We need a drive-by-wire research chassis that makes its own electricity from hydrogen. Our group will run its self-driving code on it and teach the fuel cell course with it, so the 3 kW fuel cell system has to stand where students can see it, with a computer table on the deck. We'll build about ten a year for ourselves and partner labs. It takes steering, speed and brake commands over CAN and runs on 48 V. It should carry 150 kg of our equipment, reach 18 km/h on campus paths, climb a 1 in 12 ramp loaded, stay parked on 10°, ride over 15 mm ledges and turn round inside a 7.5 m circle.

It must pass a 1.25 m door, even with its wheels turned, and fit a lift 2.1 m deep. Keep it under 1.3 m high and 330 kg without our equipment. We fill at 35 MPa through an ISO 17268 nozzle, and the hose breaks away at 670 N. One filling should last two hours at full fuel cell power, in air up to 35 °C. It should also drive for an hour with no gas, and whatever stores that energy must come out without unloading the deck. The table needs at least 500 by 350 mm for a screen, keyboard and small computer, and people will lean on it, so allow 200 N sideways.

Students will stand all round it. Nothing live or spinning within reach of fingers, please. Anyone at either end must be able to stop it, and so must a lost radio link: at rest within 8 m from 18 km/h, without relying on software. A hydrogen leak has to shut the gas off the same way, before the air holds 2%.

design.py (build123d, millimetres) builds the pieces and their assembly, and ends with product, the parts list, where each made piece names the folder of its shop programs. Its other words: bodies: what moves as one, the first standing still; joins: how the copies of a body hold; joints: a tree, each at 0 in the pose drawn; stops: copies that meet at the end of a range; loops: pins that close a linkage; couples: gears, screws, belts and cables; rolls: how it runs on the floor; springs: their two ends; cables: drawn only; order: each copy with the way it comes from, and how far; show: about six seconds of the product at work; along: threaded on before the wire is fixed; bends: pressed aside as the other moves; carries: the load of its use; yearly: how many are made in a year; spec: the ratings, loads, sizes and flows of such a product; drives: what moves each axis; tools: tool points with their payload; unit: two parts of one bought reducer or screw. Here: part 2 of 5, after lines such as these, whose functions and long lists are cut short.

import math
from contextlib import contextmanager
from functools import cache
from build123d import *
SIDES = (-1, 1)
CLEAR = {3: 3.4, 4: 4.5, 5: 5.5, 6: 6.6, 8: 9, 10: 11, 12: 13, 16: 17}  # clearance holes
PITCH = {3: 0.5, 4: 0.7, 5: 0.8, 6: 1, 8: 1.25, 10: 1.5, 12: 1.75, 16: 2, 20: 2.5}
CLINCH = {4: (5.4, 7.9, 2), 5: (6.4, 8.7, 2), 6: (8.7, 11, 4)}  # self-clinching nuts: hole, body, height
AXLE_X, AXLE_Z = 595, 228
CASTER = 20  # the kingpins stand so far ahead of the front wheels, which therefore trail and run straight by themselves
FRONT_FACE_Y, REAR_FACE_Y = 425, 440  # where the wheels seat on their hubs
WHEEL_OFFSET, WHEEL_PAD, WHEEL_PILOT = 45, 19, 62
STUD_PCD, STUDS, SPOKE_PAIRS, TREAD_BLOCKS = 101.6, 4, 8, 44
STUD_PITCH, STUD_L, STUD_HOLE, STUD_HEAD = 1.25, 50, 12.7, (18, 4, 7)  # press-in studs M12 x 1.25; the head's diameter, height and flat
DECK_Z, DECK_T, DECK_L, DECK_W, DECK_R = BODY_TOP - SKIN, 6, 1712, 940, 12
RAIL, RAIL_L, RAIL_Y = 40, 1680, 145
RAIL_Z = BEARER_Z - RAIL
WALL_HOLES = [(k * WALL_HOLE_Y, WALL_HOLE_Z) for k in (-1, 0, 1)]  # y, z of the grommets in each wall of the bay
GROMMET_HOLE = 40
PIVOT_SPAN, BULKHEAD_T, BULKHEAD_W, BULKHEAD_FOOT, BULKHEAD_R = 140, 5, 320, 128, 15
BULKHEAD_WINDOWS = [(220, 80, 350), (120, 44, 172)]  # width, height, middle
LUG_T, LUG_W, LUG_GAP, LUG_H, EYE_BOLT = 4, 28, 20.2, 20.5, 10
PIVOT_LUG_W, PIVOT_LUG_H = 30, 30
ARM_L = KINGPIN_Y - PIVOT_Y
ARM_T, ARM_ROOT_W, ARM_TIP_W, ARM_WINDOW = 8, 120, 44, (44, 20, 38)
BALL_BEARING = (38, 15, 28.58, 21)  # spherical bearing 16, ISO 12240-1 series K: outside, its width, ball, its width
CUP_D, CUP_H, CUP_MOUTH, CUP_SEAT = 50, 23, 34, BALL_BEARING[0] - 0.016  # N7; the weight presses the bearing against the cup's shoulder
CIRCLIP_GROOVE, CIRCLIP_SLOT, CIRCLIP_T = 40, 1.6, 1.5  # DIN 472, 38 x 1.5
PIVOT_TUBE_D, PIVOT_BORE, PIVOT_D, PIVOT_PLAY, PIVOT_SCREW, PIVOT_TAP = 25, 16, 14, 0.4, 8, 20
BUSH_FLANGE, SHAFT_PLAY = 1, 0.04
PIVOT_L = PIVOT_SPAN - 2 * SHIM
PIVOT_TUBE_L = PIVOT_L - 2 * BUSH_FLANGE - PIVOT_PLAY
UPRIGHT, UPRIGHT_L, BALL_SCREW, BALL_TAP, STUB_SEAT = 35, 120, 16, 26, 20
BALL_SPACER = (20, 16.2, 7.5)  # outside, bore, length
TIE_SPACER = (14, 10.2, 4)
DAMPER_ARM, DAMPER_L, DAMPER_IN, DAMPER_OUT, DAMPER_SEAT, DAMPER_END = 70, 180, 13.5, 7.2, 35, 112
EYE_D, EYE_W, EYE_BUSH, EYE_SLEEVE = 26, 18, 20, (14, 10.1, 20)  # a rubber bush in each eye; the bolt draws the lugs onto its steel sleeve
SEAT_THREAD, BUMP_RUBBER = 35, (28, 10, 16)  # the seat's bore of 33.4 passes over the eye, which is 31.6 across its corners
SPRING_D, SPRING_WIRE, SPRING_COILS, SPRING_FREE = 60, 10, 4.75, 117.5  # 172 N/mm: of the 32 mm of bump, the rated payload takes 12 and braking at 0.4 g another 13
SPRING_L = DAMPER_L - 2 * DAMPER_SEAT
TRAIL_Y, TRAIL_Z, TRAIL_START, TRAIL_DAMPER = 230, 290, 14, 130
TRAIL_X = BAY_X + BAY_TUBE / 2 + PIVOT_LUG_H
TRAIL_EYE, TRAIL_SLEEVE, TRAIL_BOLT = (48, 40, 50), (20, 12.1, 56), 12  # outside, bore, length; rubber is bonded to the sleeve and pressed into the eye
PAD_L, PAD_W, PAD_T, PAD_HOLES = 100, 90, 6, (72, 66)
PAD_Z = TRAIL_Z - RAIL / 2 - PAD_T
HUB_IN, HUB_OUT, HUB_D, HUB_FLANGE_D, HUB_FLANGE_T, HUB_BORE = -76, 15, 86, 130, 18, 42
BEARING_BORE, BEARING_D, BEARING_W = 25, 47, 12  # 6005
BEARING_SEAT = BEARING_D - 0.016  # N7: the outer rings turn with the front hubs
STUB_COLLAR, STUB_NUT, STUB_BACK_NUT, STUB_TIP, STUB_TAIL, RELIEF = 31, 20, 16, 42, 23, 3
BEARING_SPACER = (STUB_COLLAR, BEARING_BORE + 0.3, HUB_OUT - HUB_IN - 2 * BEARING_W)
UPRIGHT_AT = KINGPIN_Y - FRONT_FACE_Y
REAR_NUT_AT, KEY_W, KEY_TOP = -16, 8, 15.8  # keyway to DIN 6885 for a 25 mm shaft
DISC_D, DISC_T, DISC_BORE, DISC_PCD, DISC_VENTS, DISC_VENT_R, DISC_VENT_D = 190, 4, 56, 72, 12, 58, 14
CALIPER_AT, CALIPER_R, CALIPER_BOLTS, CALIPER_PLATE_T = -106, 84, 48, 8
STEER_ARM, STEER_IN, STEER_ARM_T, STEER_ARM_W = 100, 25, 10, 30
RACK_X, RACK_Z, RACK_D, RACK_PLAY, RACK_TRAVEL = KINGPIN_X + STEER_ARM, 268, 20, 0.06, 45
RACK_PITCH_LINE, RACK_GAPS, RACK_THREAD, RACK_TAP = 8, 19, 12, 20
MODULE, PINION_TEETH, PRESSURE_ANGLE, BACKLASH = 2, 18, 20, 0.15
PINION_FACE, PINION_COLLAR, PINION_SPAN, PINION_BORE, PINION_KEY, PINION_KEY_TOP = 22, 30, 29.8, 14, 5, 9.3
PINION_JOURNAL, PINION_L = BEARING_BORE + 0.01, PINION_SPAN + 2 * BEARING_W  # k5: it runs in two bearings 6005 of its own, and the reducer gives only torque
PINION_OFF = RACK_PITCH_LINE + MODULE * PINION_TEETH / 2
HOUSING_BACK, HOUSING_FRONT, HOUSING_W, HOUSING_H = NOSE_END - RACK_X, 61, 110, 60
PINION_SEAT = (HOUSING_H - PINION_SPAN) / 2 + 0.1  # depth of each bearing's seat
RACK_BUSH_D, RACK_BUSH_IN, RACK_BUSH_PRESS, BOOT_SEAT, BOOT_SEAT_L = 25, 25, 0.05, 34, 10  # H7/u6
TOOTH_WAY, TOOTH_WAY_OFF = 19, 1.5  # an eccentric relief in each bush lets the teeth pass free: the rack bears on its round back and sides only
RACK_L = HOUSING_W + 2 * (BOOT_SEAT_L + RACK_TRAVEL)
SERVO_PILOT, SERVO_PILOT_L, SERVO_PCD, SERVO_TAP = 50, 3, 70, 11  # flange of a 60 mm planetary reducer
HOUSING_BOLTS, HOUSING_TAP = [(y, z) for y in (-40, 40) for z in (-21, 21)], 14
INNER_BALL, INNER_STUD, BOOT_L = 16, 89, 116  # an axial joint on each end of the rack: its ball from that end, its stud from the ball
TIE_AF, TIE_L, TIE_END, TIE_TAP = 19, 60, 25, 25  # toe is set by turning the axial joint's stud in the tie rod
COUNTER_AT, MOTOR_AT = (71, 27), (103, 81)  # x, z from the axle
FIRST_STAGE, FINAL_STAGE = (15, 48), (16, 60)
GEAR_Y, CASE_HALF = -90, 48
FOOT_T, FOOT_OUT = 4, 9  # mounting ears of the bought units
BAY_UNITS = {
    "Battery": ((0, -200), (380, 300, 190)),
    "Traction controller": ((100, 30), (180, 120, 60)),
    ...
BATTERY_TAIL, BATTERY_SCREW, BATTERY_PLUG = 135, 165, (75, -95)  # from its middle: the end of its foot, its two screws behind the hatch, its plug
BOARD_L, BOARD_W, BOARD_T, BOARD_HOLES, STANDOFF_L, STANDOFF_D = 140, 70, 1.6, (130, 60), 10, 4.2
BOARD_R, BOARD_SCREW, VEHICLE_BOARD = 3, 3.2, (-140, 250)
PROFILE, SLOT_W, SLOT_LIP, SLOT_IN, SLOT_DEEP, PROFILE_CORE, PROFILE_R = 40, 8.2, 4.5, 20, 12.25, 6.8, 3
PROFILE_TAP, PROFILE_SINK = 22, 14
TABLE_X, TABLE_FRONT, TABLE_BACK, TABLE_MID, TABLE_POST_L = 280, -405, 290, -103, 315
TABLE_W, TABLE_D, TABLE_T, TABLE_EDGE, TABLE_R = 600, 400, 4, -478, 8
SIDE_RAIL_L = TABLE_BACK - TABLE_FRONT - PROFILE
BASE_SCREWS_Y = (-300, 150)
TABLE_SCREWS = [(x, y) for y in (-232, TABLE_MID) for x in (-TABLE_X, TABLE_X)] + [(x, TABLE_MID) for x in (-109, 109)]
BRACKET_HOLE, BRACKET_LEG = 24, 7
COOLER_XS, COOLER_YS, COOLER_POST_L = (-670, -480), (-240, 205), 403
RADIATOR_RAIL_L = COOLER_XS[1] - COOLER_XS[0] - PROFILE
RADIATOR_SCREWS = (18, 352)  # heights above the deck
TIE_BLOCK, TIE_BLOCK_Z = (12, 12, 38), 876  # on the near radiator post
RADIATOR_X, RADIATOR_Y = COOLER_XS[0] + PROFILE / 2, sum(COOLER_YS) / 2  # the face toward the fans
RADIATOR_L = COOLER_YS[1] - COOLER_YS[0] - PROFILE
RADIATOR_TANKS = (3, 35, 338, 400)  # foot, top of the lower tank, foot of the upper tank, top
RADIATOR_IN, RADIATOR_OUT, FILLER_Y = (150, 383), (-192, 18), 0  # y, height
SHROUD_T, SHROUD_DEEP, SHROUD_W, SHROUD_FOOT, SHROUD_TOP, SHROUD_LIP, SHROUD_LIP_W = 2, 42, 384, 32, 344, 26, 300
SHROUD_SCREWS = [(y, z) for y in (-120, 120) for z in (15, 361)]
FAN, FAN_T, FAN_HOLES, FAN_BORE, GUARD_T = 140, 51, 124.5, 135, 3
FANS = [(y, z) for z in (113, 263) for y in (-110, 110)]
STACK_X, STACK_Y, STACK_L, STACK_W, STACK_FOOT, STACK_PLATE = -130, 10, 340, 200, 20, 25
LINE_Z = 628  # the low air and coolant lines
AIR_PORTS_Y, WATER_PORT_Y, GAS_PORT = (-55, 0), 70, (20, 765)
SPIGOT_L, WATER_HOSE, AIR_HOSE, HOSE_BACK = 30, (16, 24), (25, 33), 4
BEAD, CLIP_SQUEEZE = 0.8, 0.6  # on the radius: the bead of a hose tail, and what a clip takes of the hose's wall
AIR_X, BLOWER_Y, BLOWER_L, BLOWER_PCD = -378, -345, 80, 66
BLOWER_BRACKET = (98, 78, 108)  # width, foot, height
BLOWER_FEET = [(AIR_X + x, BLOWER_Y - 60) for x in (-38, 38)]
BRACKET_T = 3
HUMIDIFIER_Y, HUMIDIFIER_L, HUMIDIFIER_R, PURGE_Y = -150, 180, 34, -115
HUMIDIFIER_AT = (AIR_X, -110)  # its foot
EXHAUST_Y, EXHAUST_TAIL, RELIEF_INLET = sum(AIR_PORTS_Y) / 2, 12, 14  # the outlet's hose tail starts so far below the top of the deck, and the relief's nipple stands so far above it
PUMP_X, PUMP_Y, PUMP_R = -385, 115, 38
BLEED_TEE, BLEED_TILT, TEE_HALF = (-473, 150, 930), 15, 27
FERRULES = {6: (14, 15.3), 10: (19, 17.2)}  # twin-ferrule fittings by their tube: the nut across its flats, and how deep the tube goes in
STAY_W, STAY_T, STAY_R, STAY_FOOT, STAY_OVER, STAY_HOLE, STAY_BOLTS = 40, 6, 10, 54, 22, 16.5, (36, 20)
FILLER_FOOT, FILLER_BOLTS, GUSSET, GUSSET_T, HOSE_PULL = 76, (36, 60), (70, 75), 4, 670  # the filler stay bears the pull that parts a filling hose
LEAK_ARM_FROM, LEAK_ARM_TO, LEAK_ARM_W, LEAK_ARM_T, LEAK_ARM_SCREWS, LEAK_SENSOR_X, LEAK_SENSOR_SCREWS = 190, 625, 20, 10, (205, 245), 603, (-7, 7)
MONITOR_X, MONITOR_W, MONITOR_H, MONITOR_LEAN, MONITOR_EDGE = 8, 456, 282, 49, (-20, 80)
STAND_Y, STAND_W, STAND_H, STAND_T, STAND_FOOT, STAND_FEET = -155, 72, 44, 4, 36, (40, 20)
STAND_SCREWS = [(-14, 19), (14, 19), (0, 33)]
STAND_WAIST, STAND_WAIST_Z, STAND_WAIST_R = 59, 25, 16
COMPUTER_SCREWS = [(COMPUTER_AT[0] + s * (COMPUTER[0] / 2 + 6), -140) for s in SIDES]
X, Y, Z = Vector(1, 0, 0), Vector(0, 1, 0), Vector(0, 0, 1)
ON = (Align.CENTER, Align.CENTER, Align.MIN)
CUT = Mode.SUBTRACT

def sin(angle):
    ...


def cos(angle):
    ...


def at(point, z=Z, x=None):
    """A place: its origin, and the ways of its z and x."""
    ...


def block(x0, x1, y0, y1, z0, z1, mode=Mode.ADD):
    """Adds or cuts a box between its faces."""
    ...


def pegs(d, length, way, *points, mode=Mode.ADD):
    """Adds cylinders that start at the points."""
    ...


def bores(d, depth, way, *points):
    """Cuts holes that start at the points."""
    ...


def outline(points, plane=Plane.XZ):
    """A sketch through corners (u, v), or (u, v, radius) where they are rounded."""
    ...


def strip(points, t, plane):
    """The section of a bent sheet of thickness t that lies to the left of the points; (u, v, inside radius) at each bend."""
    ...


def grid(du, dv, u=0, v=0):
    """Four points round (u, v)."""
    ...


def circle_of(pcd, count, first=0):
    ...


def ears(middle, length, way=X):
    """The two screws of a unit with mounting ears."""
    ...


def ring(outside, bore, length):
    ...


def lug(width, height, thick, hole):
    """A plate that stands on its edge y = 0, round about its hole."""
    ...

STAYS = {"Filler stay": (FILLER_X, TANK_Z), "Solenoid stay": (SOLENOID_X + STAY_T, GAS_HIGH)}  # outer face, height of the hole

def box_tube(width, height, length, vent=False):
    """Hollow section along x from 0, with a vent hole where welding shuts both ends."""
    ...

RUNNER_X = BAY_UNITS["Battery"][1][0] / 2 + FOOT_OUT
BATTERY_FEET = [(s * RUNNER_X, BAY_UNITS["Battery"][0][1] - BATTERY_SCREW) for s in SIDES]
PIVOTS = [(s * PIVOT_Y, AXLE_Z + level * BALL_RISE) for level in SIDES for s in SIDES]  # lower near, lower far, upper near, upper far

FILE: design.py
@cache
def make_bulkhead():
    with BuildPart() as plate:
        with BuildSketch():
            half = BULKHEAD_W / 2
            add(outline([(-half, 0, BULKHEAD_R), (half, 0, BULKHEAD_R), (half, RAIL_Z - BULKHEAD_FOOT), (-half, RAIL_Z - BULKHEAD_FOOT)], Plane.XY))
            for width, height, z in BULKHEAD_WINDOWS:
                with Locations((0, z - BULKHEAD_FOOT)):
                    RectangleRounded(width, height, BULKHEAD_R, mode=CUT)
            with Locations(*[(y, z - BULKHEAD_FOOT) for y, z in WALL_HOLES[::2]]):
                Circle(GROMMET_HOLE / 2, mode=CUT)
            with Locations(*[(y, z - BULKHEAD_FOOT) for y, z in PIVOTS]):
                Circle(PIVOT_SCREW / 2 + 0.25, mode=CUT)
            with Locations(*[(y, RACK_Z + z - BULKHEAD_FOOT) for y, z in HOUSING_BOLTS]):
                Circle(CLEAR[8] / 2, mode=CUT)
        extrude(amount=BULKHEAD_T)
    return plate.part


@cache
def make_damper_lug():
    return lug(LUG_W, LUG_H, LUG_T, EYE_BOLT + 0.3)


@cache
def make_pivot_lug():
    return lug(PIVOT_LUG_W, PIVOT_LUG_H, BULKHEAD_T, TRAIL_BOLT + 0.5)


# ======== Suspension

@cache
def make_wishbone_plate():
    root, tip = PIVOT_TUBE_D / 2, ARM_L - math.sqrt(CUP_D ** 2 - ARM_TIP_W ** 2) / 2
    half = [(ARM_ROOT_W / 2, root), (ARM_ROOT_W / 2, root + 12, 10), (ARM_TIP_W / 2 + 3, tip - 2), (ARM_TIP_W / 2, tip)]
    with BuildPart() as plate:
        with BuildSketch():
            add(outline(half + [(-p[0], *p[1:]) for p in half[::-1]], Plane.XY))
            with Locations((0, ARM_L)):
                Circle(CUP_D / 2, mode=CUT)
            with Locations((0, ARM_WINDOW[2])):
                SlotOverall(*ARM_WINDOW[:2], mode=CUT)
        extrude(amount=ARM_T / 2, both=True)
    return plate.part


@cache
def make_pivot_tube():
    with BuildPart() as tube:
        add(ring(PIVOT_TUBE_D, PIVOT_BORE, PIVOT_TUBE_L))
        chamfer(tube.edges().filter_by(GeomType.CIRCLE), 0.5)
    return tube.part


@cache
def make_ball_cup():
    """Its shoulder, at +z, faces away from the upright."""
    end, seat, ring_end = CUP_H / 2, CUP_SEAT / 2, BALL_BEARING[1] / 2
    with BuildPart() as cup:
        revolve(outline([(seat + 0.5, -end), (CUP_D / 2, -end), (CUP_D / 2, end), (CUP_MOUTH / 2, end), (CUP_MOUTH / 2, ring_end), (seat, ring_end), (seat, 0.5 - end)]), Axis.Z)
        bores(CIRCLIP_GROOVE, CIRCLIP_SLOT, -Z, (0, 0, -ring_end))
    return cup.part


def tapped(d, depth, way, *points):
    """Blind tapped holes: the thread, and the core hole three pitches deeper."""
    bores(d, depth, way, *points)
    bores(d - PITCH[d], depth + 3 * PITCH[d], way, *points)


@cache
def make_pivot_shaft():
    with BuildPart() as shaft:
        Cylinder((PIVOT_D - SHAFT_PLAY) / 2, PIVOT_L, align=ON)
        chamfer(shaft.edges().filter_by(GeomType.CIRCLE), 0.5)
        tapped(PIVOT_SCREW, PIVOT_TAP, Z, (0, 0, 0))
        tapped(PIVOT_SCREW, PIVOT_TAP, -Z, (0, 0, PIVOT_L))
    return shaft.part


@cache
def make_upright():
    """Its origin is on the kingpin."""
    with BuildPart() as upright:
        with Locations((CASTER / 2, 0)):
            Box(UPRIGHT + CASTER, UPRIGHT, UPRIGHT_L)
        for s in SIDES:
            tapped(BALL_SCREW, BALL_TAP, -Z * s, (0, 0, s * UPRIGHT_L / 2))
        bores(STUB_SEAT, UPRIGHT, Y, (CASTER, -UPRIGHT / 2, 0))
    return upright.part


@cache
def make_steering_arm():
    root, r = UPRIGHT / 2 + CASTER, STEER_ARM_W / 2
    with BuildPart() as arm:
        with BuildSketch():
            add(outline([(root, r), (root, -r), (root + 12, -r, 20), (STEER_ARM - 18, -STEER_IN - r, 20), (STEER_ARM, -STEER_IN - r), (STEER_ARM, r - STEER_IN), (root + 20, r, 20)], Plane.XY))
            with Locations((STEER_ARM, -STEER_IN)):
                Circle(r)
                Circle(5, mode=CUT)
        extrude(amount=STEER_ARM_T / 2, both=True)
    return arm.part


def caliper_plate(root):
    """The ear that carries a caliper, from x = -root outward."""
    out, wide = -CALIPER_R - 12, CALIPER_BOLTS / 2 + 12
    with BuildSketch() as plate:
        add(outline([(-root, 18), (-root - 14, 18, 15), (12 - CALIPER_R, wide, 10), (out, wide, 10), (out, -wide, 10), (12 - CALIPER_R, -wide, 10), (-root - 14, -18, 15), (-root, -18)], Plane.XY))
        with Locations(*[(-CALIPER_R, s * CALIPER_BOLTS / 2) for s in SIDES]):
            Circle(CLEAR[8] / 2, mode=CUT)
    return plate.sketch


@cache
def make_caliper_bracket():
    with BuildPart() as bracket:
        extrude(caliper_plate(UPRIGHT / 2 + CASTER), CALIPER_PLATE_T, dir=Z)
    return bracket.part


@cache
def make_ball_spacer():
    return ring(*BALL_SPACER)


@cache
def make_tie_spacer():
    return ring(*TIE_SPACER)


@cache
def make_bearing_spacer():
    return ring(*BEARING_SPACER)


STUB_SHOULDERS = (UPRIGHT_AT - UPRIGHT / 2 + 2, UPRIGHT_AT + UPRIGHT / 2, HUB_IN, HUB_OUT - 2)
STUB_END = UPRIGHT_AT - UPRIGHT / 2 - STUB_TAIL


@cache
def make_stub_axle():
    back, collar_in, collar_out, front = STUB_SHOULDERS
    tail, seat, journal, tip = STUB_BACK_NUT / 2, STUB_SEAT / 2 - 0.01, BEARING_BORE / 2, STUB_NUT / 2
    with BuildPart() as stub:
        revolve(outline([(0, STUB_END), (tail - 1.2, STUB_END), (tail, STUB_END + 1.2), (tail, back - RELIEF), (tail - 1.2, back - RELIEF), (tail - 1.2, back), (seat - 0.5, back), (seat, back + 0.5),
                         (seat, collar_in), (STUB_COLLAR / 2, collar_in), (STUB_COLLAR / 2, collar_out), (journal, collar_out), (journal, front - 0.5), (journal - 0.5, front),
                         (tip - 1.2, front), (tip - 1.2, front + RELIEF), (tip, front + RELIEF), (tip, STUB_TIP - 1.2), (tip - 1.2, STUB_TIP), (0, STUB_TIP)]), Axis.Z)
    return stub.part


HUB_PILOT, DISC_PILOT, DISC_TAP = WHEEL_PILOT - 0.2, DISC_BORE - 0.2, 16


def hub(bore):
    """A wheel hub round that bore: wheel pilot, stud flange, barrel and disc seat."""
    seat = HUB_IN + DISC_T
    with BuildPart() as part:
        revolve(outline([*bore, (HUB_PILOT / 2 - 1, HUB_OUT), (HUB_PILOT / 2, HUB_OUT - 1), (HUB_PILOT / 2, 0), (HUB_FLANGE_D / 2 - 1, 0), (HUB_FLANGE_D / 2, -1), (HUB_FLANGE_D / 2, -HUB_FLANGE_T),
                         (HUB_D / 2, -HUB_FLANGE_T), (HUB_D / 2, seat), (DISC_PILOT / 2, seat), (DISC_PILOT / 2, HUB_IN + 0.5), (DISC_PILOT / 2 - 0.5, HUB_IN)]), Axis.Z)
        bores(STUD_HOLE, HUB_FLANGE_T, -Z, *[(*p, 0) for p in circle_of(STUD_PCD, STUDS)])
        tapped(8, DISC_TAP, Z, *[(*p, seat) for p in circle_of(DISC_PCD, STUDS, 45)])
    return part.part


@cache
def make_front_hub():
    r = BEARING_SEAT / 2
    return hub([(r + 0.5, HUB_IN), (r, HUB_IN + 0.5), (r, HUB_IN + BEARING_W), (HUB_BORE / 2, HUB_IN + BEARING_W), (HUB_BORE / 2, HUB_OUT - BEARING_W), (r, HUB_OUT - BEARING_W), (r, HUB_OUT - 0.5), (r + 0.5, HUB_OUT)])


@cache
def make_rear_hub():
    r, room = BEARING_BORE / 2, BEARING_D / 2
    with BuildPart() as part:
        add(hub([(r + 0.5, HUB_IN), (r, HUB_IN + 0.5), (r, REAR_NUT_AT), (room, REAR_NUT_AT), (room, HUB_OUT - 0.5), (room + 0.5, HUB_OUT)]))
        block(0, KEY_TOP, -KEY_W / 2, KEY_W / 2, HUB_IN, REAR_NUT_AT, CUT)
    return part.part


@cache
def make_brake_disc():
    with BuildPart() as disc:
        with BuildSketch():
            Circle(DISC_D / 2)
            Circle(DISC_BORE / 2, mode=CUT)
            with PolarLocations(DISC_PCD / 2, STUDS, 45):
                Circle(4.25, mode=CUT)
            with PolarLocations(DISC_VENT_R, DISC_VENTS):
                Circle(DISC_VENT_D / 2, mode=CUT)
        extrude(amount=DISC_T)
    return disc.part


@cache
def make_caliper():
    with BuildPart() as caliper:
        extrude(outline([(-70, -34, 6), (-70, 34, 6), (-104, 34, 10), (-114, 0, 60), (-104, -34, 10)], Plane.XY), 46, dir=Z)
        pegs(36, 54, Z, (-88, 0, 0))  # piston housing
        pegs(10, 10, -Z, (-104, 0, 0))  # hose union
        bores(DISC_D + 4, DISC_T + 0.6, Z, (0, 0, HUB_IN - CALIPER_AT - 0.3))
        bores(8, 18, Z, *[(-CALIPER_R, s * CALIPER_BOLTS / 2, 0) for s in SIDES])
    return caliper.part


def damper_eye(z):
    pegs(EYE_D, EYE_W, X, (-EYE_W / 2, 0, z))
    bores(EYE_BUSH, EYE_W, X, (-EYE_W / 2, 0, z))


PISTON_AT, PISTON_L, SEAT_ADJUST = -78, 12, (8, 12)  # the seat's thread reaches so far above and below the spring's end
SPRING_PILOT = SPRING_D / 2 - SPRING_WIRE - 0.5


@cache
def make_damper_body():
    with BuildPart() as body:
        revolve(outline([(0, -8), (7, -8), (7, -22), (SPRING_D / 2, 5 - DAMPER_SEAT), (SPRING_D / 2, -DAMPER_SEAT), (SPRING_PILOT, -DAMPER_SEAT), (SPRING_PILOT, -DAMPER_SEAT - 4), (16, -DAMPER_SEAT - 8),
                         (16, -DAMPER_END), (0, -DAMPER_END)]), Axis.Z)
        damper_eye(0)
        bores(26, DAMPER_IN + PISTON_L + DAMPER_OUT, -Z, (0, 0, PISTON_AT + DAMPER_IN))
        bores(10.1, 50, -Z, (0, 0, PISTON_AT))
    return body.part


@cache
def make_damper_rod():
    top, foot = DAMPER_SEAT - DAMPER_L + SEAT_ADJUST[0], DAMPER_SEAT - DAMPER_L - SEAT_ADJUST[1]
    with BuildPart() as rod:
        revolve(outline([(0, PISTON_AT), (12.95, PISTON_AT), (12.95, PISTON_AT - PISTON_L), (5, PISTON_AT - PISTON_L), (5, top), (SEAT_THREAD / 2, top), (SEAT_THREAD / 2, foot),
                         (7, 22 - DAMPER_L), (7, 8 - DAMPER_L), (0, 8 - DAMPER_L)]), Axis.Z)
        damper_eye(-DAMPER_L)
    return rod.part


@cache
def make_spring_seat():
    with BuildPart() as seat:
        revolve(outline([(SEAT_THREAD / 2, 4), (SPRING_PILOT, 4), (SPRING_PILOT, 0), (SPRING_D / 2, 0), (SPRING_D / 2, -6), (SEAT_THREAD / 2, -6)]), Axis.Z)
    return seat.part


@cache
def make_spring():
    return ring(SPRING_D, SPRING_D - 2 * SPRING_WIRE, SPRING_L)


TRAIL_L = AXLE_X - TRAIL_X + PAD_L / 2 - TRAIL_START


@cache
def make_trailing_arm():
    with BuildPart() as arm:
        add(box_tube(RAIL, RAIL, TRAIL_L))
        bores(TRAIL_EYE[0], RAIL, Y, (-TRAIL_START, -RAIL / 2, 0))  # coped to the eye
    return arm.part


def make_trailing_eye():
    return ring(*TRAIL_EYE)


@cache
def make_axle_pad():
    with BuildPart() as pad:
        with BuildSketch():
            RectangleRounded(PAD_L, PAD_W, 8)
            with Locations(*grid(*PAD_HOLES)):
                Circle(CLEAR[10] / 2, mode=CUT)
        extrude(amount=PAD_T)
    return pad.part


# ======== Steering

SERVO_BOLTS = [(PINION_OFF + x, y) for x, y in circle_of(SERVO_PCD, 4, 45)]


@cache
def make_rack_housing():
    with BuildPart() as housing:
        block(HOUSING_BACK, HOUSING_FRONT, -HOUSING_W / 2, HOUSING_W / 2, -HOUSING_H / 2, HOUSING_H / 2)
        bores(HUB_BORE, HOUSING_H, Z, (PINION_OFF, 0, -HOUSING_H / 2))
        bores(RACK_BUSH_D, HOUSING_W, Y, (0, -HOUSING_W / 2, 0))
        for s in SIDES:  # the pilots of servo and sensor shut the bearings in, with 0.2 of end play
            bores(BEARING_D, PINION_SEAT, -Z * s, (PINION_OFF, 0, s * HOUSING_H / 2))  # H7
            bores(SERVO_PILOT, SERVO_PILOT_L + 0.5, -Z * s, (PINION_OFF, 0, s * HOUSING_H / 2))
            tapped(5, SERVO_TAP, -Z * s, *[(*p, s * HOUSING_H / 2) for p in SERVO_BOLTS])
        tapped(8, HOUSING_TAP, X, *[(HOUSING_BACK, *p) for p in HOUSING_BOLTS])
    return housing.part


@cache
def make_rack():
    slope, step = math.tan(math.radians(PRESSURE_ANGLE)), math.pi * MODULE
    half, root, top = step / 4 + BACKLASH / 2, RACK_PITCH_LINE - 1.25 * MODULE, RACK_D / 2 + 1
    with BuildPart() as rack:
        pegs(RACK_D - RACK_PLAY, RACK_L, Y, (0, -RACK_L / 2, 0))
        chamfer(rack.edges().filter_by(GeomType.CIRCLE), 0.5)
        with BuildSketch():
            with GridLocations(0, step, 1, RACK_GAPS):
                low, high = half - (RACK_PITCH_LINE - root) * slope, half + (top - RACK_PITCH_LINE) * slope
                Polygon((root, -low), (top, -high), (top, high), (root, low), align=None)
        extrude(amount=RACK_D, both=True, mode=CUT)
        for s in SIDES:
            tapped(RACK_THREAD, RACK_TAP, -Y * s, (0, s * RACK_L / 2, 0))
    return rack.part


@cache
def make_rack_bush():
    """Its origin is on the housing's face. It is pressed in with its relief toward the pinion."""
    r, out = RACK_D / 2, (RACK_BUSH_D + RACK_BUSH_PRESS) / 2
    with BuildPart() as bush:
        revolve(outline([(r, -RACK_BUSH_IN), (out - 0.5, -RACK_BUSH_IN), (out, 0.5 - RACK_BUSH_IN), (out, 0), (BOOT_SEAT / 2, 0), (BOOT_SEAT / 2, BOOT_SEAT_L - 0.5), (BOOT_SEAT / 2 - 0.5, BOOT_SEAT_L), (r, BOOT_SEAT_L)]), Axis.Z)
        bores(TOOTH_WAY, RACK_BUSH_IN + BOOT_SEAT_L, Z, (TOOTH_WAY_OFF, 0, -RACK_BUSH_IN))
    return bush.part


BOOT_WALL, BOOT_FOLDS, FOLD_PITCH, FOLD_R = 2, 10, 8.5, (20.5, 15)  # the folds open and shut by the rack's travel


@cache
def make_rack_boot():
    """From its cuff on the bush to its neck, which is stretched over the axial joint's stud."""
    cuff = BOOT_SEAT / 2
    folds = [(FOLD_R[k % 2], BOOT_SEAT_L + 5 + k * FOLD_PITCH / 2) for k in range(2 * BOOT_FOLDS)]
    inside = [(cuff, 0), (cuff, BOOT_SEAT_L + 1), *folds, (RACK_THREAD / 2, BOOT_L - 8), (RACK_THREAD / 2, BOOT_L)]
    with BuildPart() as boot:
        revolve(outline(inside + [(r + BOOT_WALL, z) for r, z in inside[::-1]]), Axis.Z)
    return boot.part


@cache
def make_axial_joint():
    """Its origin is on the rack's end. Its shoulder meets the bush at full lock."""
    r, deep = RACK_THREAD / 2, RACK_TAP - 4
    with BuildPart() as socket:
        revolve(outline([(0, -deep), (r - 1, -deep), (r, 1 - deep), (r, 0), (14, 0), (14, INNER_BALL + 4), (11, INNER_BALL + 8), (10, INNER_BALL + 8), (7.5, INNER_BALL + 5), (0, INNER_BALL + 5)]), Axis.Z)
        with Locations((0, 0, INNER_BALL)):
            Sphere(9.03, mode=CUT)
        for s in SIDES:  # spanner flats
            block(s * 12, s * 15, -10, 10, 3, 13, CUT)
    return socket.part


STUD_FLATS = (48, 57)


@cache
def make_axial_joint_stud():
    r = RACK_THREAD / 2
    with BuildPart() as stud:
        Sphere(9)
        revolve(outline([(0, 0), (5, 0), (5, 14), (r, 18), (r, INNER_STUD - 1), (r - 1, INNER_STUD), (0, INNER_STUD)]), Axis.Z)
        for s in SIDES:  # spanner flats
            block(s * 5, s * 7, -r, r, *STUD_FLATS, CUT)
    return stud.part


@cache
def make_pinion():
    pitch_r = MODULE * PINION_TEETH / 2
    base_r, tip_r, root_r = pitch_r * cos(PRESSURE_ANGLE), pitch_r + MODULE, pitch_r - 1.25 * MODULE
    involute = lambda r: math.tan(math.acos(base_r / r)) - math.acos(base_r / r)
    half = lambda r: (math.pi * MODULE / 2 - BACKLASH) / (2 * pitch_r) + involute(pitch_r) - involute(max(r, base_r))
    flank = lambda s, r: (r * math.cos(half(r)), s * r * math.sin(half(r)))
    with BuildSketch() as tooth:
        with BuildLine():
            for s in SIDES:
                Line(flank(s, root_r - 1), flank(s, base_r))
                ThreePointArc(flank(s, base_r), flank(s, (base_r + tip_r) / 2), flank(s, tip_r))
            ThreePointArc(flank(-1, tip_r), (tip_r, 0), flank(1, tip_r))
            Line(flank(-1, root_r - 1), flank(1, root_r - 1))
        make_face()
    with BuildPart() as pinion:
        with BuildSketch():
            Circle(root_r)
            with PolarLocations(0, PINION_TEETH):
                add(tooth.sketch)
        extrude(amount=PINION_FACE / 2, both=True)
        Cylinder(PINION_COLLAR / 2, PINION_SPAN)
        r, end = PINION_JOURNAL / 2, PINION_L / 2
        revolve(outline([(0, -end), (r - 0.5, -end), (r, 0.5 - end), (r, end - 0.5), (r - 0.5, end), (0, end)]), Axis.Z)
        Hole(PINION_BORE / 2)
        block(0, PINION_KEY_TOP, -PINION_KEY / 2, PINION_KEY / 2, -end, end, CUT)  # keyway to DIN 6885
    return pinion.part


@cache
def make_tie_rod():
    with BuildPart() as rod:
        with BuildSketch():
            RegularPolygon(TIE_AF / 2, 6, major_radius=False)
        extrude(amount=TIE_L)
        tapped(RACK_THREAD, TIE_TAP, Z, (0, 0, 0))
        tapped(10, TIE_TAP, -Z, (0, 0, TIE_L))
        Hole((10 - PITCH[10]) / 2)
    return rod.part


def servo_flange(thick):
    with BuildSketch() as flange:
        RectangleRounded(62, 62, 4)
        with Locations(*circle_of(SERVO_PCD, 4, 45)):
            Circle(CLEAR[5] / 2, mode=CUT)
    extrude(flange.sketch, thick)
    pegs(SERVO_PILOT - 0.04, SERVO_PILOT_L, -Z, (0, 0, 0))
    bores(40, SERVO_PILOT_L + 1, Z, (0, 0, -SERVO_PILOT_L))  # the pilot's rim touches only a bearing's outer ring


@cache
def make_servo_case():
    with BuildPart() as case:
        servo_flange(7)
        revolve(outline([(0, 7), (29, 7), (29, 78), (26, 78), (26, 84), (29, 84), (29, 190), (26, 190), (26, 215, 4), (0, 215)]), Axis.Z)  # reducer, motor with its brake, encoder
        block(20, 40, -10, 10, 130, 152)  # socket
        bores(17.1, 33, Z, (0, 0, -3))
        bores(24.1, 10, Z, (0, 0, 20))  # for the shaft's collar
    return case.part


SERVO_SHOULDER, SERVO_END = -2, -32


@cache
def make_servo_shaft():
    with BuildPart() as shaft:
        revolve(outline([(0, 29.9), (12, 29.9), (12, 20.05), (8.5, 20.05), (8.5, SERVO_SHOULDER), (6.99, SERVO_SHOULDER), (6.99, SERVO_END + 0.5), (6.5, SERVO_END), (0, SERVO_END)]), Axis.Z)
        block(4, 9, 0.01 - PINION_KEY / 2, PINION_KEY / 2 - 0.01, SERVO_END + 2, SERVO_SHOULDER - 3)
    return shaft.part


@cache
def make_magnet_plug():
    with BuildPart() as plug:
        pegs(PINION_BORE + 0.02, 12, -Z, (0, 0, 0))
        chamfer(plug.edges().sort_by(Axis.Z)[0], 0.5)
        Cylinder(10, 3, align=ON)
    return plug.part


@cache
def make_angle_sensor():
    with BuildPart() as sensor:
        servo_flange(4)
        pegs(36, 16, Z, (0, 0, 2))
        pegs(10, 26, X, (0, 0, 11))
    return sensor.part


# ======== Rear axle with motor, bought as one unit. Its origin is the middle of the axle

SHAFTS = [(0, 0), COUNTER_AT, MOTOR_AT]
GEAR_IN, GEAR_OUT = GEAR_Y - CASE_HALF, GEAR_Y + CASE_HALF
AXLE_END = REAR_FACE_Y + HUB_IN - 8
MOTOR_L, BRAKE_D, BRAKE_L, RELEASE_L, RELEASE_DIP = 170, 128, 48.4, 100, 35
AXLE_BEARINGS = {  # outside, bore, width; x, y, z of each
    "Axle bearing": ((52, 25.1, 15), [(0, -AXLE_END + 6, 0), (0, AXLE_END - 21, 0)]),
    "Differential bearing": ((62, 35.1, 14), [(0, GEAR_IN - 8, 0), (0, GEAR_OUT - 6, 0)]),
    "Gear bearing": ((35, 15.1, 11), [(x, y, z) for x, z in SHAFTS[1:] for y in (GEAR_IN - 5, GEAR_OUT - 11)] + [(MOTOR_AT[0], GEAR_OUT + MOTOR_L - 14, MOTOR_AT[1])]),
}


def gear_case_outline(grow):
    with BuildSketch(Plane.XZ.offset(-GEAR_Y)) as plan:
        for place, r in zip(SHAFTS, (64, 52, 40)):
            with Locations(place):
                Circle(r + grow)
        Polygon(*SHAFTS, (40, 62), align=None)
    return plan.sketch


@cache
def make_axle_case():
    with BuildPart() as case:
        extrude(gear_case_outline(6), CASE_HALF, both=True)
        extrude(gear_case_outline(14), 6, both=True)  # joint of the two halves
        pegs(50, 2 * AXLE_END, Y, (0, -AXLE_END, 0))
        pegs(76, 2 * CASE_HALF + 36, Y, (0, GEAR_IN - 18, 0))
        pegs(46, 10, -Y, *[(x, GEAR_IN, z) for x, z in SHAFTS[1:]])
        pegs(12, 16, Z, (0, GEAR_Y + 25, 66))  # breather
        for s in SIDES:
            pegs(64, 38, -Y * s, (0, s * AXLE_END, 0))
            block(-PAD_L / 2, PAD_L / 2, s * TRAIL_Y - PAD_W / 2, s * TRAIL_Y + PAD_W / 2, 18, PAD_Z - AXLE_Z)
            bores(10, 18, Z, *[(*p, 18) for p in grid(*PAD_HOLES, 0, s * TRAIL_Y)])
            extrude(at((0, s * (REAR_FACE_Y + CALIPER_AT), 0), Y * s) * caliper_plate(22), CALIPER_PLATE_T, dir=-Y * s)
        extrude(gear_case_outline(0), CASE_HALF - 6, both=True, mode=CUT)
        bores(42, 2 * AXLE_END - 50, Y, (0, 25 - AXLE_END, 0))
        bores(32, 2 * AXLE_END, Y, (0, -AXLE_END, 0))
        bores(16, CASE_HALF, Y, (MOTOR_AT[0], GEAR_Y, MOTOR_AT[1]))
        for (outside, _, width), places in AXLE_BEARINGS.values():
            bores(outside, width, Y, *places)
    return case.part


@cache
def make_differential():
    r = MODULE * FINAL_STAGE[1] / 2 - 0.4
    with BuildPart() as carrier:
        revolve(outline([(12.7, GEAR_IN - 8), (17.5, GEAR_IN - 8), (17.5, -112), (r - 10, -108), (r, -108), (r, -88), (39, -88), (39, -60), (17.5, -54), (17.5, GEAR_OUT + 8),
                         (12.7, GEAR_OUT + 8), (12.7, -62), (32, -64), (32, -100), (12.7, -102)], Plane.XY), Axis.Y)
    return carrier.part


@cache
def make_countershaft():
    with BuildPart() as shaft:
        pegs(15, 2 * CASE_HALF + 4, Y, (0, GEAR_IN - 4.5, 0))
        pegs(MODULE * FIRST_STAGE[1] - 0.8, 14, Y, (0, -129, 0))
        pegs(MODULE * FINAL_STAGE[0] - 0.8, 24, Y, (0, -110, 0))
    return shaft.part


def half_shaft(inner):
    """From its bevel gear at z = inner to the thread for the hub nut."""
    with BuildPart() as shaft:
        revolve(outline([(0, inner), (12, inner), (20, inner + 10), (12.5, inner + 12), (12.5, HUB_IN - 13), (15.5, HUB_IN - 13), (15.5, HUB_IN), (12.49, HUB_IN), (12.49, REAR_NUT_AT - 2.5),
                         (12, REAR_NUT_AT - 2), (10, REAR_NUT_AT - 2), (10, REAR_NUT_AT + 26), (9, REAR_NUT_AT + 27), (0, REAR_NUT_AT + 27)]), Axis.Z)
        block(8, KEY_TOP - 0.3, 0.01 - KEY_W / 2, KEY_W / 2 - 0.01, HUB_IN + 4, REAR_NUT_AT - 6)
    return shaft.part


@cache
def make_short_half_shaft():
    return half_shaft(87 - REAR_FACE_Y)


@cache
def make_long_half_shaft():
    return half_shaft(-77 - REAR_FACE_Y)


@cache
def make_motor_housing():
    with BuildPart() as housing:
        Cylinder(62, MOTOR_L, align=ON)
        with Locations((0, 0, 14)):
            with PolarLocations(63, 24):  # cooling ribs
                Box(8, 3, MOTOR_L - 28, align=ON)
        pegs(134, 8, Z, (0, 0, 0), (0, 0, MOTOR_L - 8))
        block(-28, 28, -84, -58, 50, 110)  # terminal box
        bores(116, MOTOR_L - 24, Z, (0, 0, 8))
        bores(35, 13, Z, (0, 0, MOTOR_L - 16))
        Hole(8)
        bores(78, 18, Z, (-MOTOR_AT[0], MOTOR_AT[1], 0))
    return housing.part


@cache
def make_motor_stator():
    with BuildPart() as stator:
        revolve(outline([(35, 32), (40, 32), (40, 18, 5), (54, 18, 5), (54, 32), (58, 32), (58, 128), (54, 128), (54, 142, 5), (40, 142, 5), (40, 128), (35, 128)]), Axis.Z)
    return stator.part


@cache
def make_motor_rotor():
    with BuildPart() as rotor:
        pegs(15, 2 * CASE_HALF + MOTOR_L + BRAKE_L + 16, Z, (0, 0, -2 * CASE_HALF - 4.5))
        pegs(69, 96, Z, (0, 0, 32))
        pegs(MODULE * FIRST_STAGE[0] - 0.8, 16, Z, (0, 0, -130 - GEAR_OUT))  # input pinion
    return rotor.part


@cache
def make_parking_brake():
    with BuildPart() as brake:
        r = BRAKE_D / 2
        revolve(outline([(7.6, 0), (r, 0), (r, 9), (r - 5, 9), (r - 5, 16), (r, 16), (r, BRAKE_L, 3), (7.6, BRAKE_L)]), Axis.Z)
        way = Vector(cos(RELEASE_DIP), sin(RELEASE_DIP))  # the hand release, which is reached under the tail; it latches open and is drawn as one with the brake
        pegs(10, RELEASE_L, way, way * (r - 5) + Z * 32)
        pegs(20, 30, way, way * (r + RELEASE_L - 35) + Z * 32)
    return brake.part


@cache
def make_motor_encoder():
    with BuildPart() as encoder:
        Cylinder(25, 24, align=ON)
        bores(15.2, 14, Z, (0, 0, 0))
    return encoder.part


# ======== Electrics in the bay

def unit_foot(length, width, way=X):
    """The base plate of a bought unit, with an ear at each end."""
    size = (length + 4 * FOOT_OUT, width) if way.X else (width, length + 4 * FOOT_OUT)
    with BuildSketch() as foot:
        RectangleRounded(*size, 4)
        with Locations(*ears((0, 0), length, way)):
            Circle(CLEAR[5] / 2, mode=CUT)
    extrude(foot.sketch, FOOT_T)


def finned_unit(name):
    length, width, height = BAY_UNITS[name][1]
    with BuildPart() as unit:
        unit_foot(length, width)
        Box(length, width, height, align=ON)
        with Locations((-15, 0, height)):
            with GridLocations(0, 10, 1, width // 10 - 1):
                Box(length - 30, 6, 16, mode=CUT)
        with Locations((length / 2 - 14, 0, height)):  # terminals
            with GridLocations(0, width / 5, 1, 5):
                Cylinder(4, 6, align=ON)
    return unit.part


@cache
def make_battery():
    middle, (length, width, height) = BAY_UNITS["Battery"]
    with BuildPart() as battery:
        Box(length, width, height, align=ON)
        fillet(battery.edges().filter_by(Axis.Z), 10)
        block(-RUNNER_X - FOOT_OUT, RUNNER_X + FOOT_OUT, -BATTERY_SCREW - 12, BATTERY_TAIL, 0, FOOT_T)
        bores(CLEAR[6], FOOT_T, Z, *[(x - middle[0], y - middle[1], 0) for x, y in BATTERY_FEET])
        with Locations((*BATTERY_PLUG, height)):
            Box(50, 40, 22, align=ON)
        for s in SIDES:  # handles
            block(s * 150 - 8, s * 150 + 8, -70, 50, height, height + 28)
            block(s * 150 - 8, s * 150 + 8, -58, 38, height, height + 18, CUT)
        block(-60, 60, -width / 2 - 28, -width / 2, 50, 66)  # a low one to draw it out by
        block(-48, 48, -width / 2 - 20, -width / 2, 50, 66, CUT)
    return battery.part

@cache
def fuse_holder(name):
    length, width, height = BAY_UNITS[name][1]
    with BuildPart() as fuse:
        unit_foot(length, width)
        Box(length, width, height - 8, align=ON)
        pegs(10, height, Z, (-25, 0, 0), (25, 0, 0))
    return fuse.part


BRANCH_STUDS = (30, 17)  # inputs at +x, outputs at -x
BRANCHES = ("Auxiliary", "Charger", "Steering", "Blower", "Minus bar")  # the first two share a feed ahead of the contactor, the next two one behind it


@cache
def make_branch_fuses():
    length, width, height = BAY_UNITS["Branch fuses"][1]
    with BuildPart() as holder:
        unit_foot(length, width)
        Box(length, width, height - 8, align=ON)
        block(-20, 20, 3 - width / 2, width / 2 - 3, 0, height)  # lid
        out, pitch = BRANCH_STUDS
        pegs(7, height, Z, *[(s * out, (k - 2) * pitch, 0) for s in SIDES for k in range(len(BRANCHES))])
        for k in (-2, 0):  # bridges between the inputs
            block(out - 5, out + 5, k * pitch - 5, (k + 1) * pitch + 5, 0, height - 6)
    return holder.part


@cache
def make_contactor():
    length, width, height = BAY_UNITS["Contactor"][1]
    with BuildPart() as contactor:
        unit_foot(length, width / 2)
        Cylinder(width / 2, height - 8, align=ON)
        pegs(10, height, Z, (-14, 0, 0), (14, 0, 0))
    return contactor.part


@cache
def make_brake_actuator():
    length, width, height = BAY_UNITS["Brake actuator"][1]
    with BuildPart() as actuator:
        unit_foot(length, width)
        block(-15, 25, -width / 2, width / 2, 0, 72)  # screw drive
        pegs(60, length / 2 - 25, X, (25, 0, 38))  # motor
        block(-length / 2, -15, -22, 22, 0, 52)  # master cylinder and valve block
        pegs(36, height - 52, Z, (-36, 0, 52))  # reservoir
        pegs(36, 62, Y, (-35, 0, 30))  # spring that closes the front discs
        pegs(10, height - 40, Z, (-35, 50, 40))  # its hand release, which is reached through the far hatch
        pegs(18, 12, Z, (-35, 50, height - 12))
    return actuator.part


@cache
def make_radio_receiver():
    length, width, height = BAY_UNITS["Radio receiver"][1]
    with BuildPart() as receiver:
        unit_foot(length, width)
        Box(length, width, height, align=ON)
        pegs(6, 90, Z, (15, 0, 0))
    return receiver.part


@cache
def make_controller_board():
    with BuildPart() as board:
        with BuildSketch():
            RectangleRounded(BOARD_L, BOARD_W, BOARD_R)
            with Locations(*grid(*BOARD_HOLES)):
                Circle(BOARD_SCREW / 2, mode=CUT)
        extrude(amount=BOARD_T)
    return board.part


# ======== Profile frames

def profile_outline():
    """Corners of the 40 x 40 profile, and of its four hollows."""
    half, mouth, wide = PROFILE / 2, SLOT_W / 2, SLOT_IN / 2
    lip, floor = half - SLOT_LIP, half - SLOT_DEEP
    slot = [(half, -mouth), (lip, -mouth), (lip, -wide), (lip - 3, -wide), (floor, 2.5 - floor)]
    side = slot + [(u, -v) for u, v in slot[::-1]] + [(half, half, PROFILE_R)]
    hollow = [(12.5, 12.5), (17.5, 12.5), (17.5, 17.5), (12.5, 17.5)]
    turned = lambda points, a: [(round(p[0] * cos(a) - p[1] * sin(a), 3), round(p[0] * sin(a) + p[1] * cos(a), 3), *p[2:]) for p in points]
    return [p for a in range(0, 360, 90) for p in turned(side, a)], [turned(hollow, a) for a in range(0, 360, 90)]


@cache
def profile_section():
    corners, hollows = profile_outline()
    with BuildSketch() as section:
        add(outline(corners, Plane.XY))
        for hollow in hollows:
            add(outline(hollow, Plane.XY), mode=CUT)
        Circle(PROFILE_CORE / 2, mode=CUT)
    return section.sketch


# Each profile: its length along z, whether its ends are tapped M8, and its sunk cross holes (z, the way the head faces)
PROFILES = {
    "Table post": (TABLE_POST_L, False, [(PROFILE / 2, X), (TABLE_POST_L - PROFILE / 2, X)]),
    "Base rail": (SIDE_RAIL_L, True, [(y - TABLE_FRONT - PROFILE / 2, X) for y in BASE_SCREWS_Y]),
    "Top rail": (SIDE_RAIL_L, True, [(TABLE_MID - TABLE_FRONT - PROFILE / 2, X)]),
    "Cross rail": (2 * TABLE_X - PROFILE, False, []),
    "Middle rail": (2 * TABLE_X - PROFILE, True, []),
    "Near radiator post": (COOLER_POST_L, False, [(COOLER_POST_L - PROFILE / 2, X), *[(z, Y) for z in RADIATOR_SCREWS]]),
    "Far radiator post": (COOLER_POST_L, False, [(COOLER_POST_L - PROFILE / 2, X), *[(z, -Y) for z in RADIATOR_SCREWS]]),
    "Fan post": (COOLER_POST_L, False, [(COOLER_POST_L - PROFILE / 2, X)]),
    "Radiator rail": (RADIATOR_RAIL_L, True, [(RADIATOR_RAIL_L / 2, -X)]),
}
HEAD_SEAT = PROFILE / 2 - SLOT_DEEP  # from the profile's axis


def profile(name):
    length, ends, holes = PROFILES[name]
    with BuildPart() as bar:
        extrude(profile_section(), length, dir=Z)
        if ends:
            bores(8, PROFILE_TAP, Z, (0, 0, 0), (0, 0, length - PROFILE_TAP))
        for z, way in holes:
            with Locations(at(Z * z + way * PROFILE / 2, way)):
                CounterBoreHole(CLEAR[8] / 2, PROFILE_SINK / 2, SLOT_DEEP, PROFILE)
    return bar.part


def make_table_post():
    return profile("Table post")


def make_base_rail():
    return profile("Base rail")


def make_top_rail():
    return profile("Top rail")


def make_cross_rail():
    return profile("Cross rail")


def make_middle_rail():
    return profile("Middle rail")


def make_near_radiator_post():
    return profile("Near radiator post")


def make_far_radiator_post():
    return profile("Far radiator post")


def make_fan_post():
    return profile("Fan post")


def make_radiator_rail():
    return profile("Radiator rail")


@cache
def make_corner_bracket():
    with BuildPart() as bracket:
        extrude(outline([(0, 0), (38, 0), (38, BRACKET_LEG), (BRACKET_LEG, 38), (0, 38)]), 14, both=True)
        block(BRACKET_LEG, 40, -11, 11, BRACKET_LEG, 40, CUT)
        bores(CLEAR[6], BRACKET_LEG, Z, (BRACKET_HOLE, 0, 0))
        bores(CLEAR[6], BRACKET_LEG, X, (0, 0, BRACKET_HOLE))
    return bracket.part


@cache
def make_tie_block():
    """For a cable tie. Its two barbed legs, under z = 0, snap into a slot that runs along x."""
    high, wide, long = TIE_BLOCK
    with BuildPart() as part:
        Box(long, wide, high, align=ON)
        out = SLOT_W / 2
        leg = [(out - 1, 0), (out, 0), (out, -SLOT_LIP), (out + 0.4, -SLOT_LIP), (out - 0.3, -SLOT_LIP - 2), (out - 1, -SLOT_LIP - 2)]
        for s in SIDES:
            extrude(outline([(s * y, z) for y, z in leg], Plane.YZ), long / 4, both=True)
        block(-3, 3, -wide, wide, high - 5, high - 3, CUT)
    return part.part


STAND_FEET_AT = [(MONITOR_X + s * STAND_FEET[0] / 2, STAND_Y + STAND_FEET[1]) for s in SIDES]
TABLE_TAPS = {4: COMPUTER_SCREWS}
TABLE_MIDDLE = TABLE_EDGE + TABLE_D / 2


@cache
def make_table_top():
    with BuildPart() as top:
        with BuildSketch():
            RectangleRounded(TABLE_W, TABLE_D, TABLE_R)
            for d, points in (*TABLE_TAPS.items(), (CLEAR[6], TABLE_SCREWS), (CLEAR[5], STAND_FEET_AT)):
                with Locations(*[(x, y - TABLE_MIDDLE) for x, y in points]):
                    Circle(d / 2, mode=CUT)
        extrude(amount=TABLE_T)
    return top.part


@cache
def make_sensor_arm():
    with BuildPart() as arm:
        with BuildSketch():
            Rectangle(LEAK_ARM_TO - LEAK_ARM_FROM, LEAK_ARM_W, align=(Align.MIN, Align.CENTER))
            with Locations(*[(x - LEAK_ARM_FROM, 0) for x in LEAK_ARM_SCREWS]):
                Circle(CLEAR[6] / 2, mode=CUT)
            with Locations(*[(LEAK_SENSOR_X + x - LEAK_ARM_FROM, 0) for x in LEAK_SENSOR_SCREWS]):
                Circle(CLEAR[3] / 2, mode=CUT)
        extrude(amount=LEAK_ARM_T)
    return arm.part


def angle_bracket(t, width, foot, height, upright_holes, foot_holes, bolt=5, radius=None):
    """An upright whose outer face is x = 0, on a foot toward -x. Holes are (diameter, y, z) and (x, y)."""
    with BuildPart() as bracket:
        extrude(strip([(-foot, 0), (0, 0, radius or t), (0, height)], t, Plane.XZ), width / 2, both=True)
        fillet(bracket.edges().filter_by(Axis.X).group_by(Axis.Z)[-1] + bracket.edges().filter_by(Axis.Z).group_by(Axis.X)[0], 4)
        for d, y, z in upright_holes:
            bores(d, t, -X, (0, y, z))
        bores(CLEAR[bolt], t, Z, *[(*p, 0) for p in foot_holes])
    return bracket.part


def stay(name, foot, holes, bolt):
    z = STAYS[name][1] - DECK_Z
    return angle_bracket(STAY_T, STAY_W, foot, z + STAY_OVER, [(STAY_HOLE, 0, z)], holes, bolt, STAY_R)


def make_filler_stay():
    return stay("Filler stay", FILLER_FOOT, [(-x, 0) for x in FILLER_BOLTS], 8)


def make_filler_gusset():
    long, high = GUSSET
    with BuildPart() as gusset:
        extrude(outline([(0, 0, STAY_R + STAY_T), (0, high), (-STAY_T, high), (-long, STAY_T), (-long, 0)], Plane.XY), GUSSET_T, dir=Z)
    return gusset.part


def make_solenoid_stay():
    return stay("Solenoid stay", STAY_FOOT, [(-STAY_BOLTS[0], s * STAY_BOLTS[1] / 2) for s in SIDES], 6)


BLOWER_BOLTS = circle_of(BLOWER_PCD, 3, 90)


def make_blower_bracket():
    z = LINE_Z - DECK_Z
    return angle_bracket(BRACKET_T, *BLOWER_BRACKET, [(34, 0, z)] + [(CLEAR[5], u, z + v) for u, v in BLOWER_BOLTS], [(y - BLOWER_Y, x - AIR_X) for x, y in BLOWER_FEET])


def make_monitor_bracket():
    with BuildPart() as bracket:
        add(angle_bracket(STAND_T, STAND_W, STAND_FOOT + STAND_T, STAND_H, [(CLEAR[5], *p) for p in STAND_SCREWS], [(-STAND_T - STAND_FEET[1], s * STAND_FEET[0] / 2) for s in SIDES]))
        bores(2 * STAND_WAIST_R, STAND_T, -X, *[(0, s * (STAND_WAIST / 2 + STAND_WAIST_R), STAND_WAIST_Z) for s in SIDES])
    return bracket.part


# ======== Cooling

def spigot(hose, point, way, deep=8):
    """A beaded hose tail, and its bore so deep into the body."""
    r = hose[0] / 2
    with BuildPart(mode=Mode.PRIVATE) as tail:
        revolve(outline([(0, 0), (r, 0), (r, SPIGOT_L - 7), (r + BEAD, SPIGOT_L - 6), (r + BEAD, SPIGOT_L - 4), (r - 0.5, SPIGOT_L), (0, SPIGOT_L)]), Axis.Z)
    add(at(point, way) * tail.part)
    bores(hose[0] - 4, SPIGOT_L + deep, -way, Vector(point) + way * SPIGOT_L)


@cache
def make_radiator():
    foot, low, high, top = RADIATOR_TANKS
    half = RADIATOR_L / 2
    with BuildPart() as radiator:
        block(-PROFILE, 0, -half, half, foot, top)
        fillet(radiator.edges().filter_by(Axis.Y), 3)
        for x in (-PROFILE, -3):
            block(x, x + 3, 6 - half, half - 6, low, high, CUT)
        with Locations((-PROFILE / 2, 0, (low + high) / 2)):  # air ways between the tubes; their fins are left out
            with GridLocations(0, 13, 1, 30):
                Box(PROFILE, 9, high - low, mode=CUT)
        for z0, z1 in ((foot + 3, low - 3), (high + 3, top - 3)):
            block(3 - PROFILE, -12, 26 - half, half - 26, z0, z1, CUT)
        for y, z in (RADIATOR_IN, RADIATOR_OUT):
            spigot(WATER_HOSE, (0, y - RADIATOR_Y, z), X, 14)
        pegs(32, 14, Z, (-PROFILE / 2, FILLER_Y - RADIATOR_Y, top))
        with BuildSketch(Plane.XY.offset(top + 14)):  # pressure cap
            with Locations((-PROFILE / 2, FILLER_Y - RADIATOR_Y)):
                Circle(22)
                with PolarLocations(22, 6):
                    Circle(5)
        extrude(amount=8)
        for s in SIDES:
            bores(8, 22, -Y * s, *[(-PROFILE / 2, s * half, z) for z in RADIATOR_SCREWS])
        bores(5, 10, -X, *[(0, *p) for p in SHROUD_SCREWS])
    return radiator.part


FAN_BOLTS = [p for y, z in FANS for p in grid(FAN_HOLES, FAN_HOLES, y, z)]


@cache
def make_fan_shroud():
    t, deep, half, bend = SHROUD_T, SHROUD_DEEP, SHROUD_W / 2, 2 * SHROUD_T + 1
    with BuildPart() as shroud:
        hat = [(t, SHROUD_FOOT - SHROUD_LIP), (t, SHROUD_FOOT, t), (deep, SHROUD_FOOT, t), (deep, SHROUD_TOP, t), (t, SHROUD_TOP, t), (t, SHROUD_TOP + SHROUD_LIP)]
        extrude(strip(hat, t, Plane.XZ), half - bend, both=True)
        for s in SIDES:  # the lips stop short of the hose tails
            block(-1, 3 * t + 2, s * SHROUD_LIP_W / 2, s * half, 0, SHROUD_TOP + 2 * SHROUD_LIP, CUT)
        sides = strip([(1, -half), (deep, -half, t), (deep, half, t), (1, half)], t, Plane.XY.offset(SHROUD_FOOT + bend))
        extrude(sides, SHROUD_TOP - SHROUD_FOOT - 2 * bend, dir=Z)
        bores(FAN_BORE, t, -X, *[(deep, *p) for p in FANS])
        bores(CLINCH[4][0], t, -X, *[(deep, *p) for p in FAN_BOLTS])
        bores(CLEAR[5], t, X, *[(0, *p) for p in SHROUD_SCREWS])
    return shroud.part


@cache
def make_fan_frame():
    with BuildPart() as frame:
        with BuildSketch():
            RectangleRounded(FAN, FAN, 8)
            Circle(FAN_BORE / 2, mode=CUT)
            with Locations(*grid(FAN_HOLES, FAN_HOLES)):
                Circle(CLEAR[4] / 2, mode=CUT)
        extrude(amount=FAN_T)
        with PolarLocations(0, 2, 45, 180):  # struts
            Box(FAN_BORE + 2, 6, 4, align=ON)
        Cylinder(26, 5, align=ON)
        Cylinder(15, 30, align=ON)  # motor
    return frame.part


@cache
def make_fan_rotor():
    with BuildPart() as rotor:
        with PolarLocations(43, 7):
            with Locations((0, 0, 26)):
                Box(42, 34, 2, rotation=(45, 0, 0))
        pegs(52, 38, Z, (0, 0, 6))
        bores(30.2, 24.1, Z, (0, 0, 6))
    return rotor.part


@cache
def make_fan_guard():
    with BuildPart() as guard:
        with BuildSketch():
            for r in range(FAN_BORE // 2, 10, -9):
                Circle(r)
                Circle(r - 1.8, mode=CUT)
            with PolarLocations(0, 2, 45, 180):
                Rectangle(FAN_HOLES * math.sqrt(2), 2.5)
            with Locations(*grid(FAN_HOLES, FAN_HOLES)):
                Circle(5)
                Circle(CLEAR[4] / 2, mode=CUT)
        extrude(amount=GUARD_T)
    return guard.part


@cache
def make_hose_tee():
    with BuildPart() as tee:
        pegs(21, 2 * TEE_HALF, X, (-TEE_HALF, 0, 0))
        pegs(16, 18, Z, (0, 0, 0))
        with BuildSketch(Plane.XY.offset(16)):  # temperature sensor or bleed screw
            RegularPolygon(9, 6, major_radius=False)
        extrude(amount=9)
        for s in SIDES:
            spigot(WATER_HOSE, (s * TEE_HALF, 0, 0), X * s, TEE_HALF)
    return tee.part


PUMP_VOLUTE = 34


@cache
def make_coolant_pump():
    z = LINE_Z - DECK_Z
    with BuildPart() as pump:
        unit_foot(64, 40, Y)
        block(-18, 18, -15, 15, 0, z)
        pegs(2 * PUMP_R, PUMP_VOLUTE, X, (-55, 0, z))
        pegs(58, 78, X, (-55, 0, z))
        spigot(WATER_HOSE, (-55, 0, z), -X)
        pegs(22, PUMP_R, Y, (PUMP_VOLUTE / 2 - 55, 0, z))
        spigot(WATER_HOSE, (PUMP_VOLUTE / 2 - 55, PUMP_R, z), Y)
    return pump.part


@cache
def make_ion_filter():
    with BuildPart() as cartridge:
        unit_foot(44, 24, Y)
        block(-12, 12, -4, 4, 0, 90)
        pegs(46, 70, X, (-35, 0, 105))
        pegs(52, 14, X, (-35, 0, 105), (21, 0, 105))
    return cartridge.part


# ======== Air

@cache
def make_air_filter():
    with BuildPart() as cone:
        with BuildSketch(Plane.XY.offset(14)):  # pleats
            Polygon(*[(r * cos(k * 7.5), r * sin(k * 7.5)) for k, r in zip(range(48), (36, 32) * 24)], align=None)
        with BuildSketch(Plane.XY.offset(74)):
            Polygon(*[(r * cos(k * 7.5), r * sin(k * 7.5)) for k, r in zip(range(48), (26, 22) * 24)], align=None)
        loft(ruled=True)
        revolve(outline([(0, 0), (21, 0), (21, 8), (38, 10), (38, 16), (0, 16)]), Axis.Z)
        revolve(outline([(0, 73), (27.5, 73), (27.5, 80, 3), (0, 81)]), Axis.Z)
        bores(31.2, 50, Z, (0, 0, 0))  # stretched over the inlet
    return cone.part


@cache
def make_blower():
    with BuildPart() as blower:
        revolve(outline([(0, -28), (16, -28), (16, 0), (42, 0), (42, 36, 5), (33, 40), (33, BLOWER_L, 8), (0, BLOWER_L)]), Axis.Z)
        spigot(AIR_HOSE, (0, 0, BLOWER_L), Z)
        bores(26, 36, Z, (0, 0, -28))
        bores(5, 10, Z, *[(u, -v, 0) for u, v in BLOWER_BOLTS])
    return blower.part


@cache
def make_humidifier():
    z, middle = LINE_Z - DECK_Z, HUMIDIFIER_AT[1]
    inlet = HUMIDIFIER_Y - middle
    with BuildPart() as humidifier:
        unit_foot(2 * HUMIDIFIER_R, 50)
        block(-20, 20, -20, 20, 0, z)
        pegs(2 * HUMIDIFIER_R - 6, HUMIDIFIER_L, Y, (0, inlet, z))
        pegs(2 * HUMIDIFIER_R, 14, Y, (0, inlet, z), (0, inlet + HUMIDIFIER_L - 14, z))
        spigot(AIR_HOSE, (0, inlet, z), -Y)
        for y in AIR_PORTS_Y:
            pegs(30, HUMIDIFIER_R, X, (0, y - middle, z))
            spigot(AIR_HOSE, (HUMIDIFIER_R, y - middle, z), X)
        pegs(AIR_HOSE[0], z + EXHAUST_TAIL, -Z, (0, EXHAUST_Y - middle, z))  # exhaust, through the deck
        pegs(6, 24, -X, (0, EXHAUST_Y - middle, RELIEF_INLET))
        spigot(AIR_HOSE, (0, EXHAUST_Y - middle, -EXHAUST_TAIL), -Z, z)
    return humidifier.part


# ======== Stack, bought as a certified unit. Its origin is under the middle of the left end plate's face

STACK_TOP = STACK_FOOT + STACK_W
COLLECTOR_T = 5
TIE_RODS = [(y, STACK_FOOT + STACK_W / 2 + z) for y in (-90, -30, 30, 90) for z in (-90, 90)] + [(y, STACK_FOOT + STACK_W / 2) for y in (-90, 90)]


def tube_port(tube, point, way, length=18):
    """A twin-ferrule nut, and the socket for its tube."""
    across, depth = FERRULES[tube[0]]
    with BuildSketch(Plane(at(point, way))) as flats:
        RegularPolygon(across / 2, 6, major_radius=False)
        Circle(0.56 * across, mode=Mode.INTERSECT)
    extrude(flats.sketch, length)
    mouth = Vector(point) + way * length
    bores(tube[0], depth, -way, mouth)
    bores(tube[0] - 2 * tube[1], length + 4, -way, mouth)
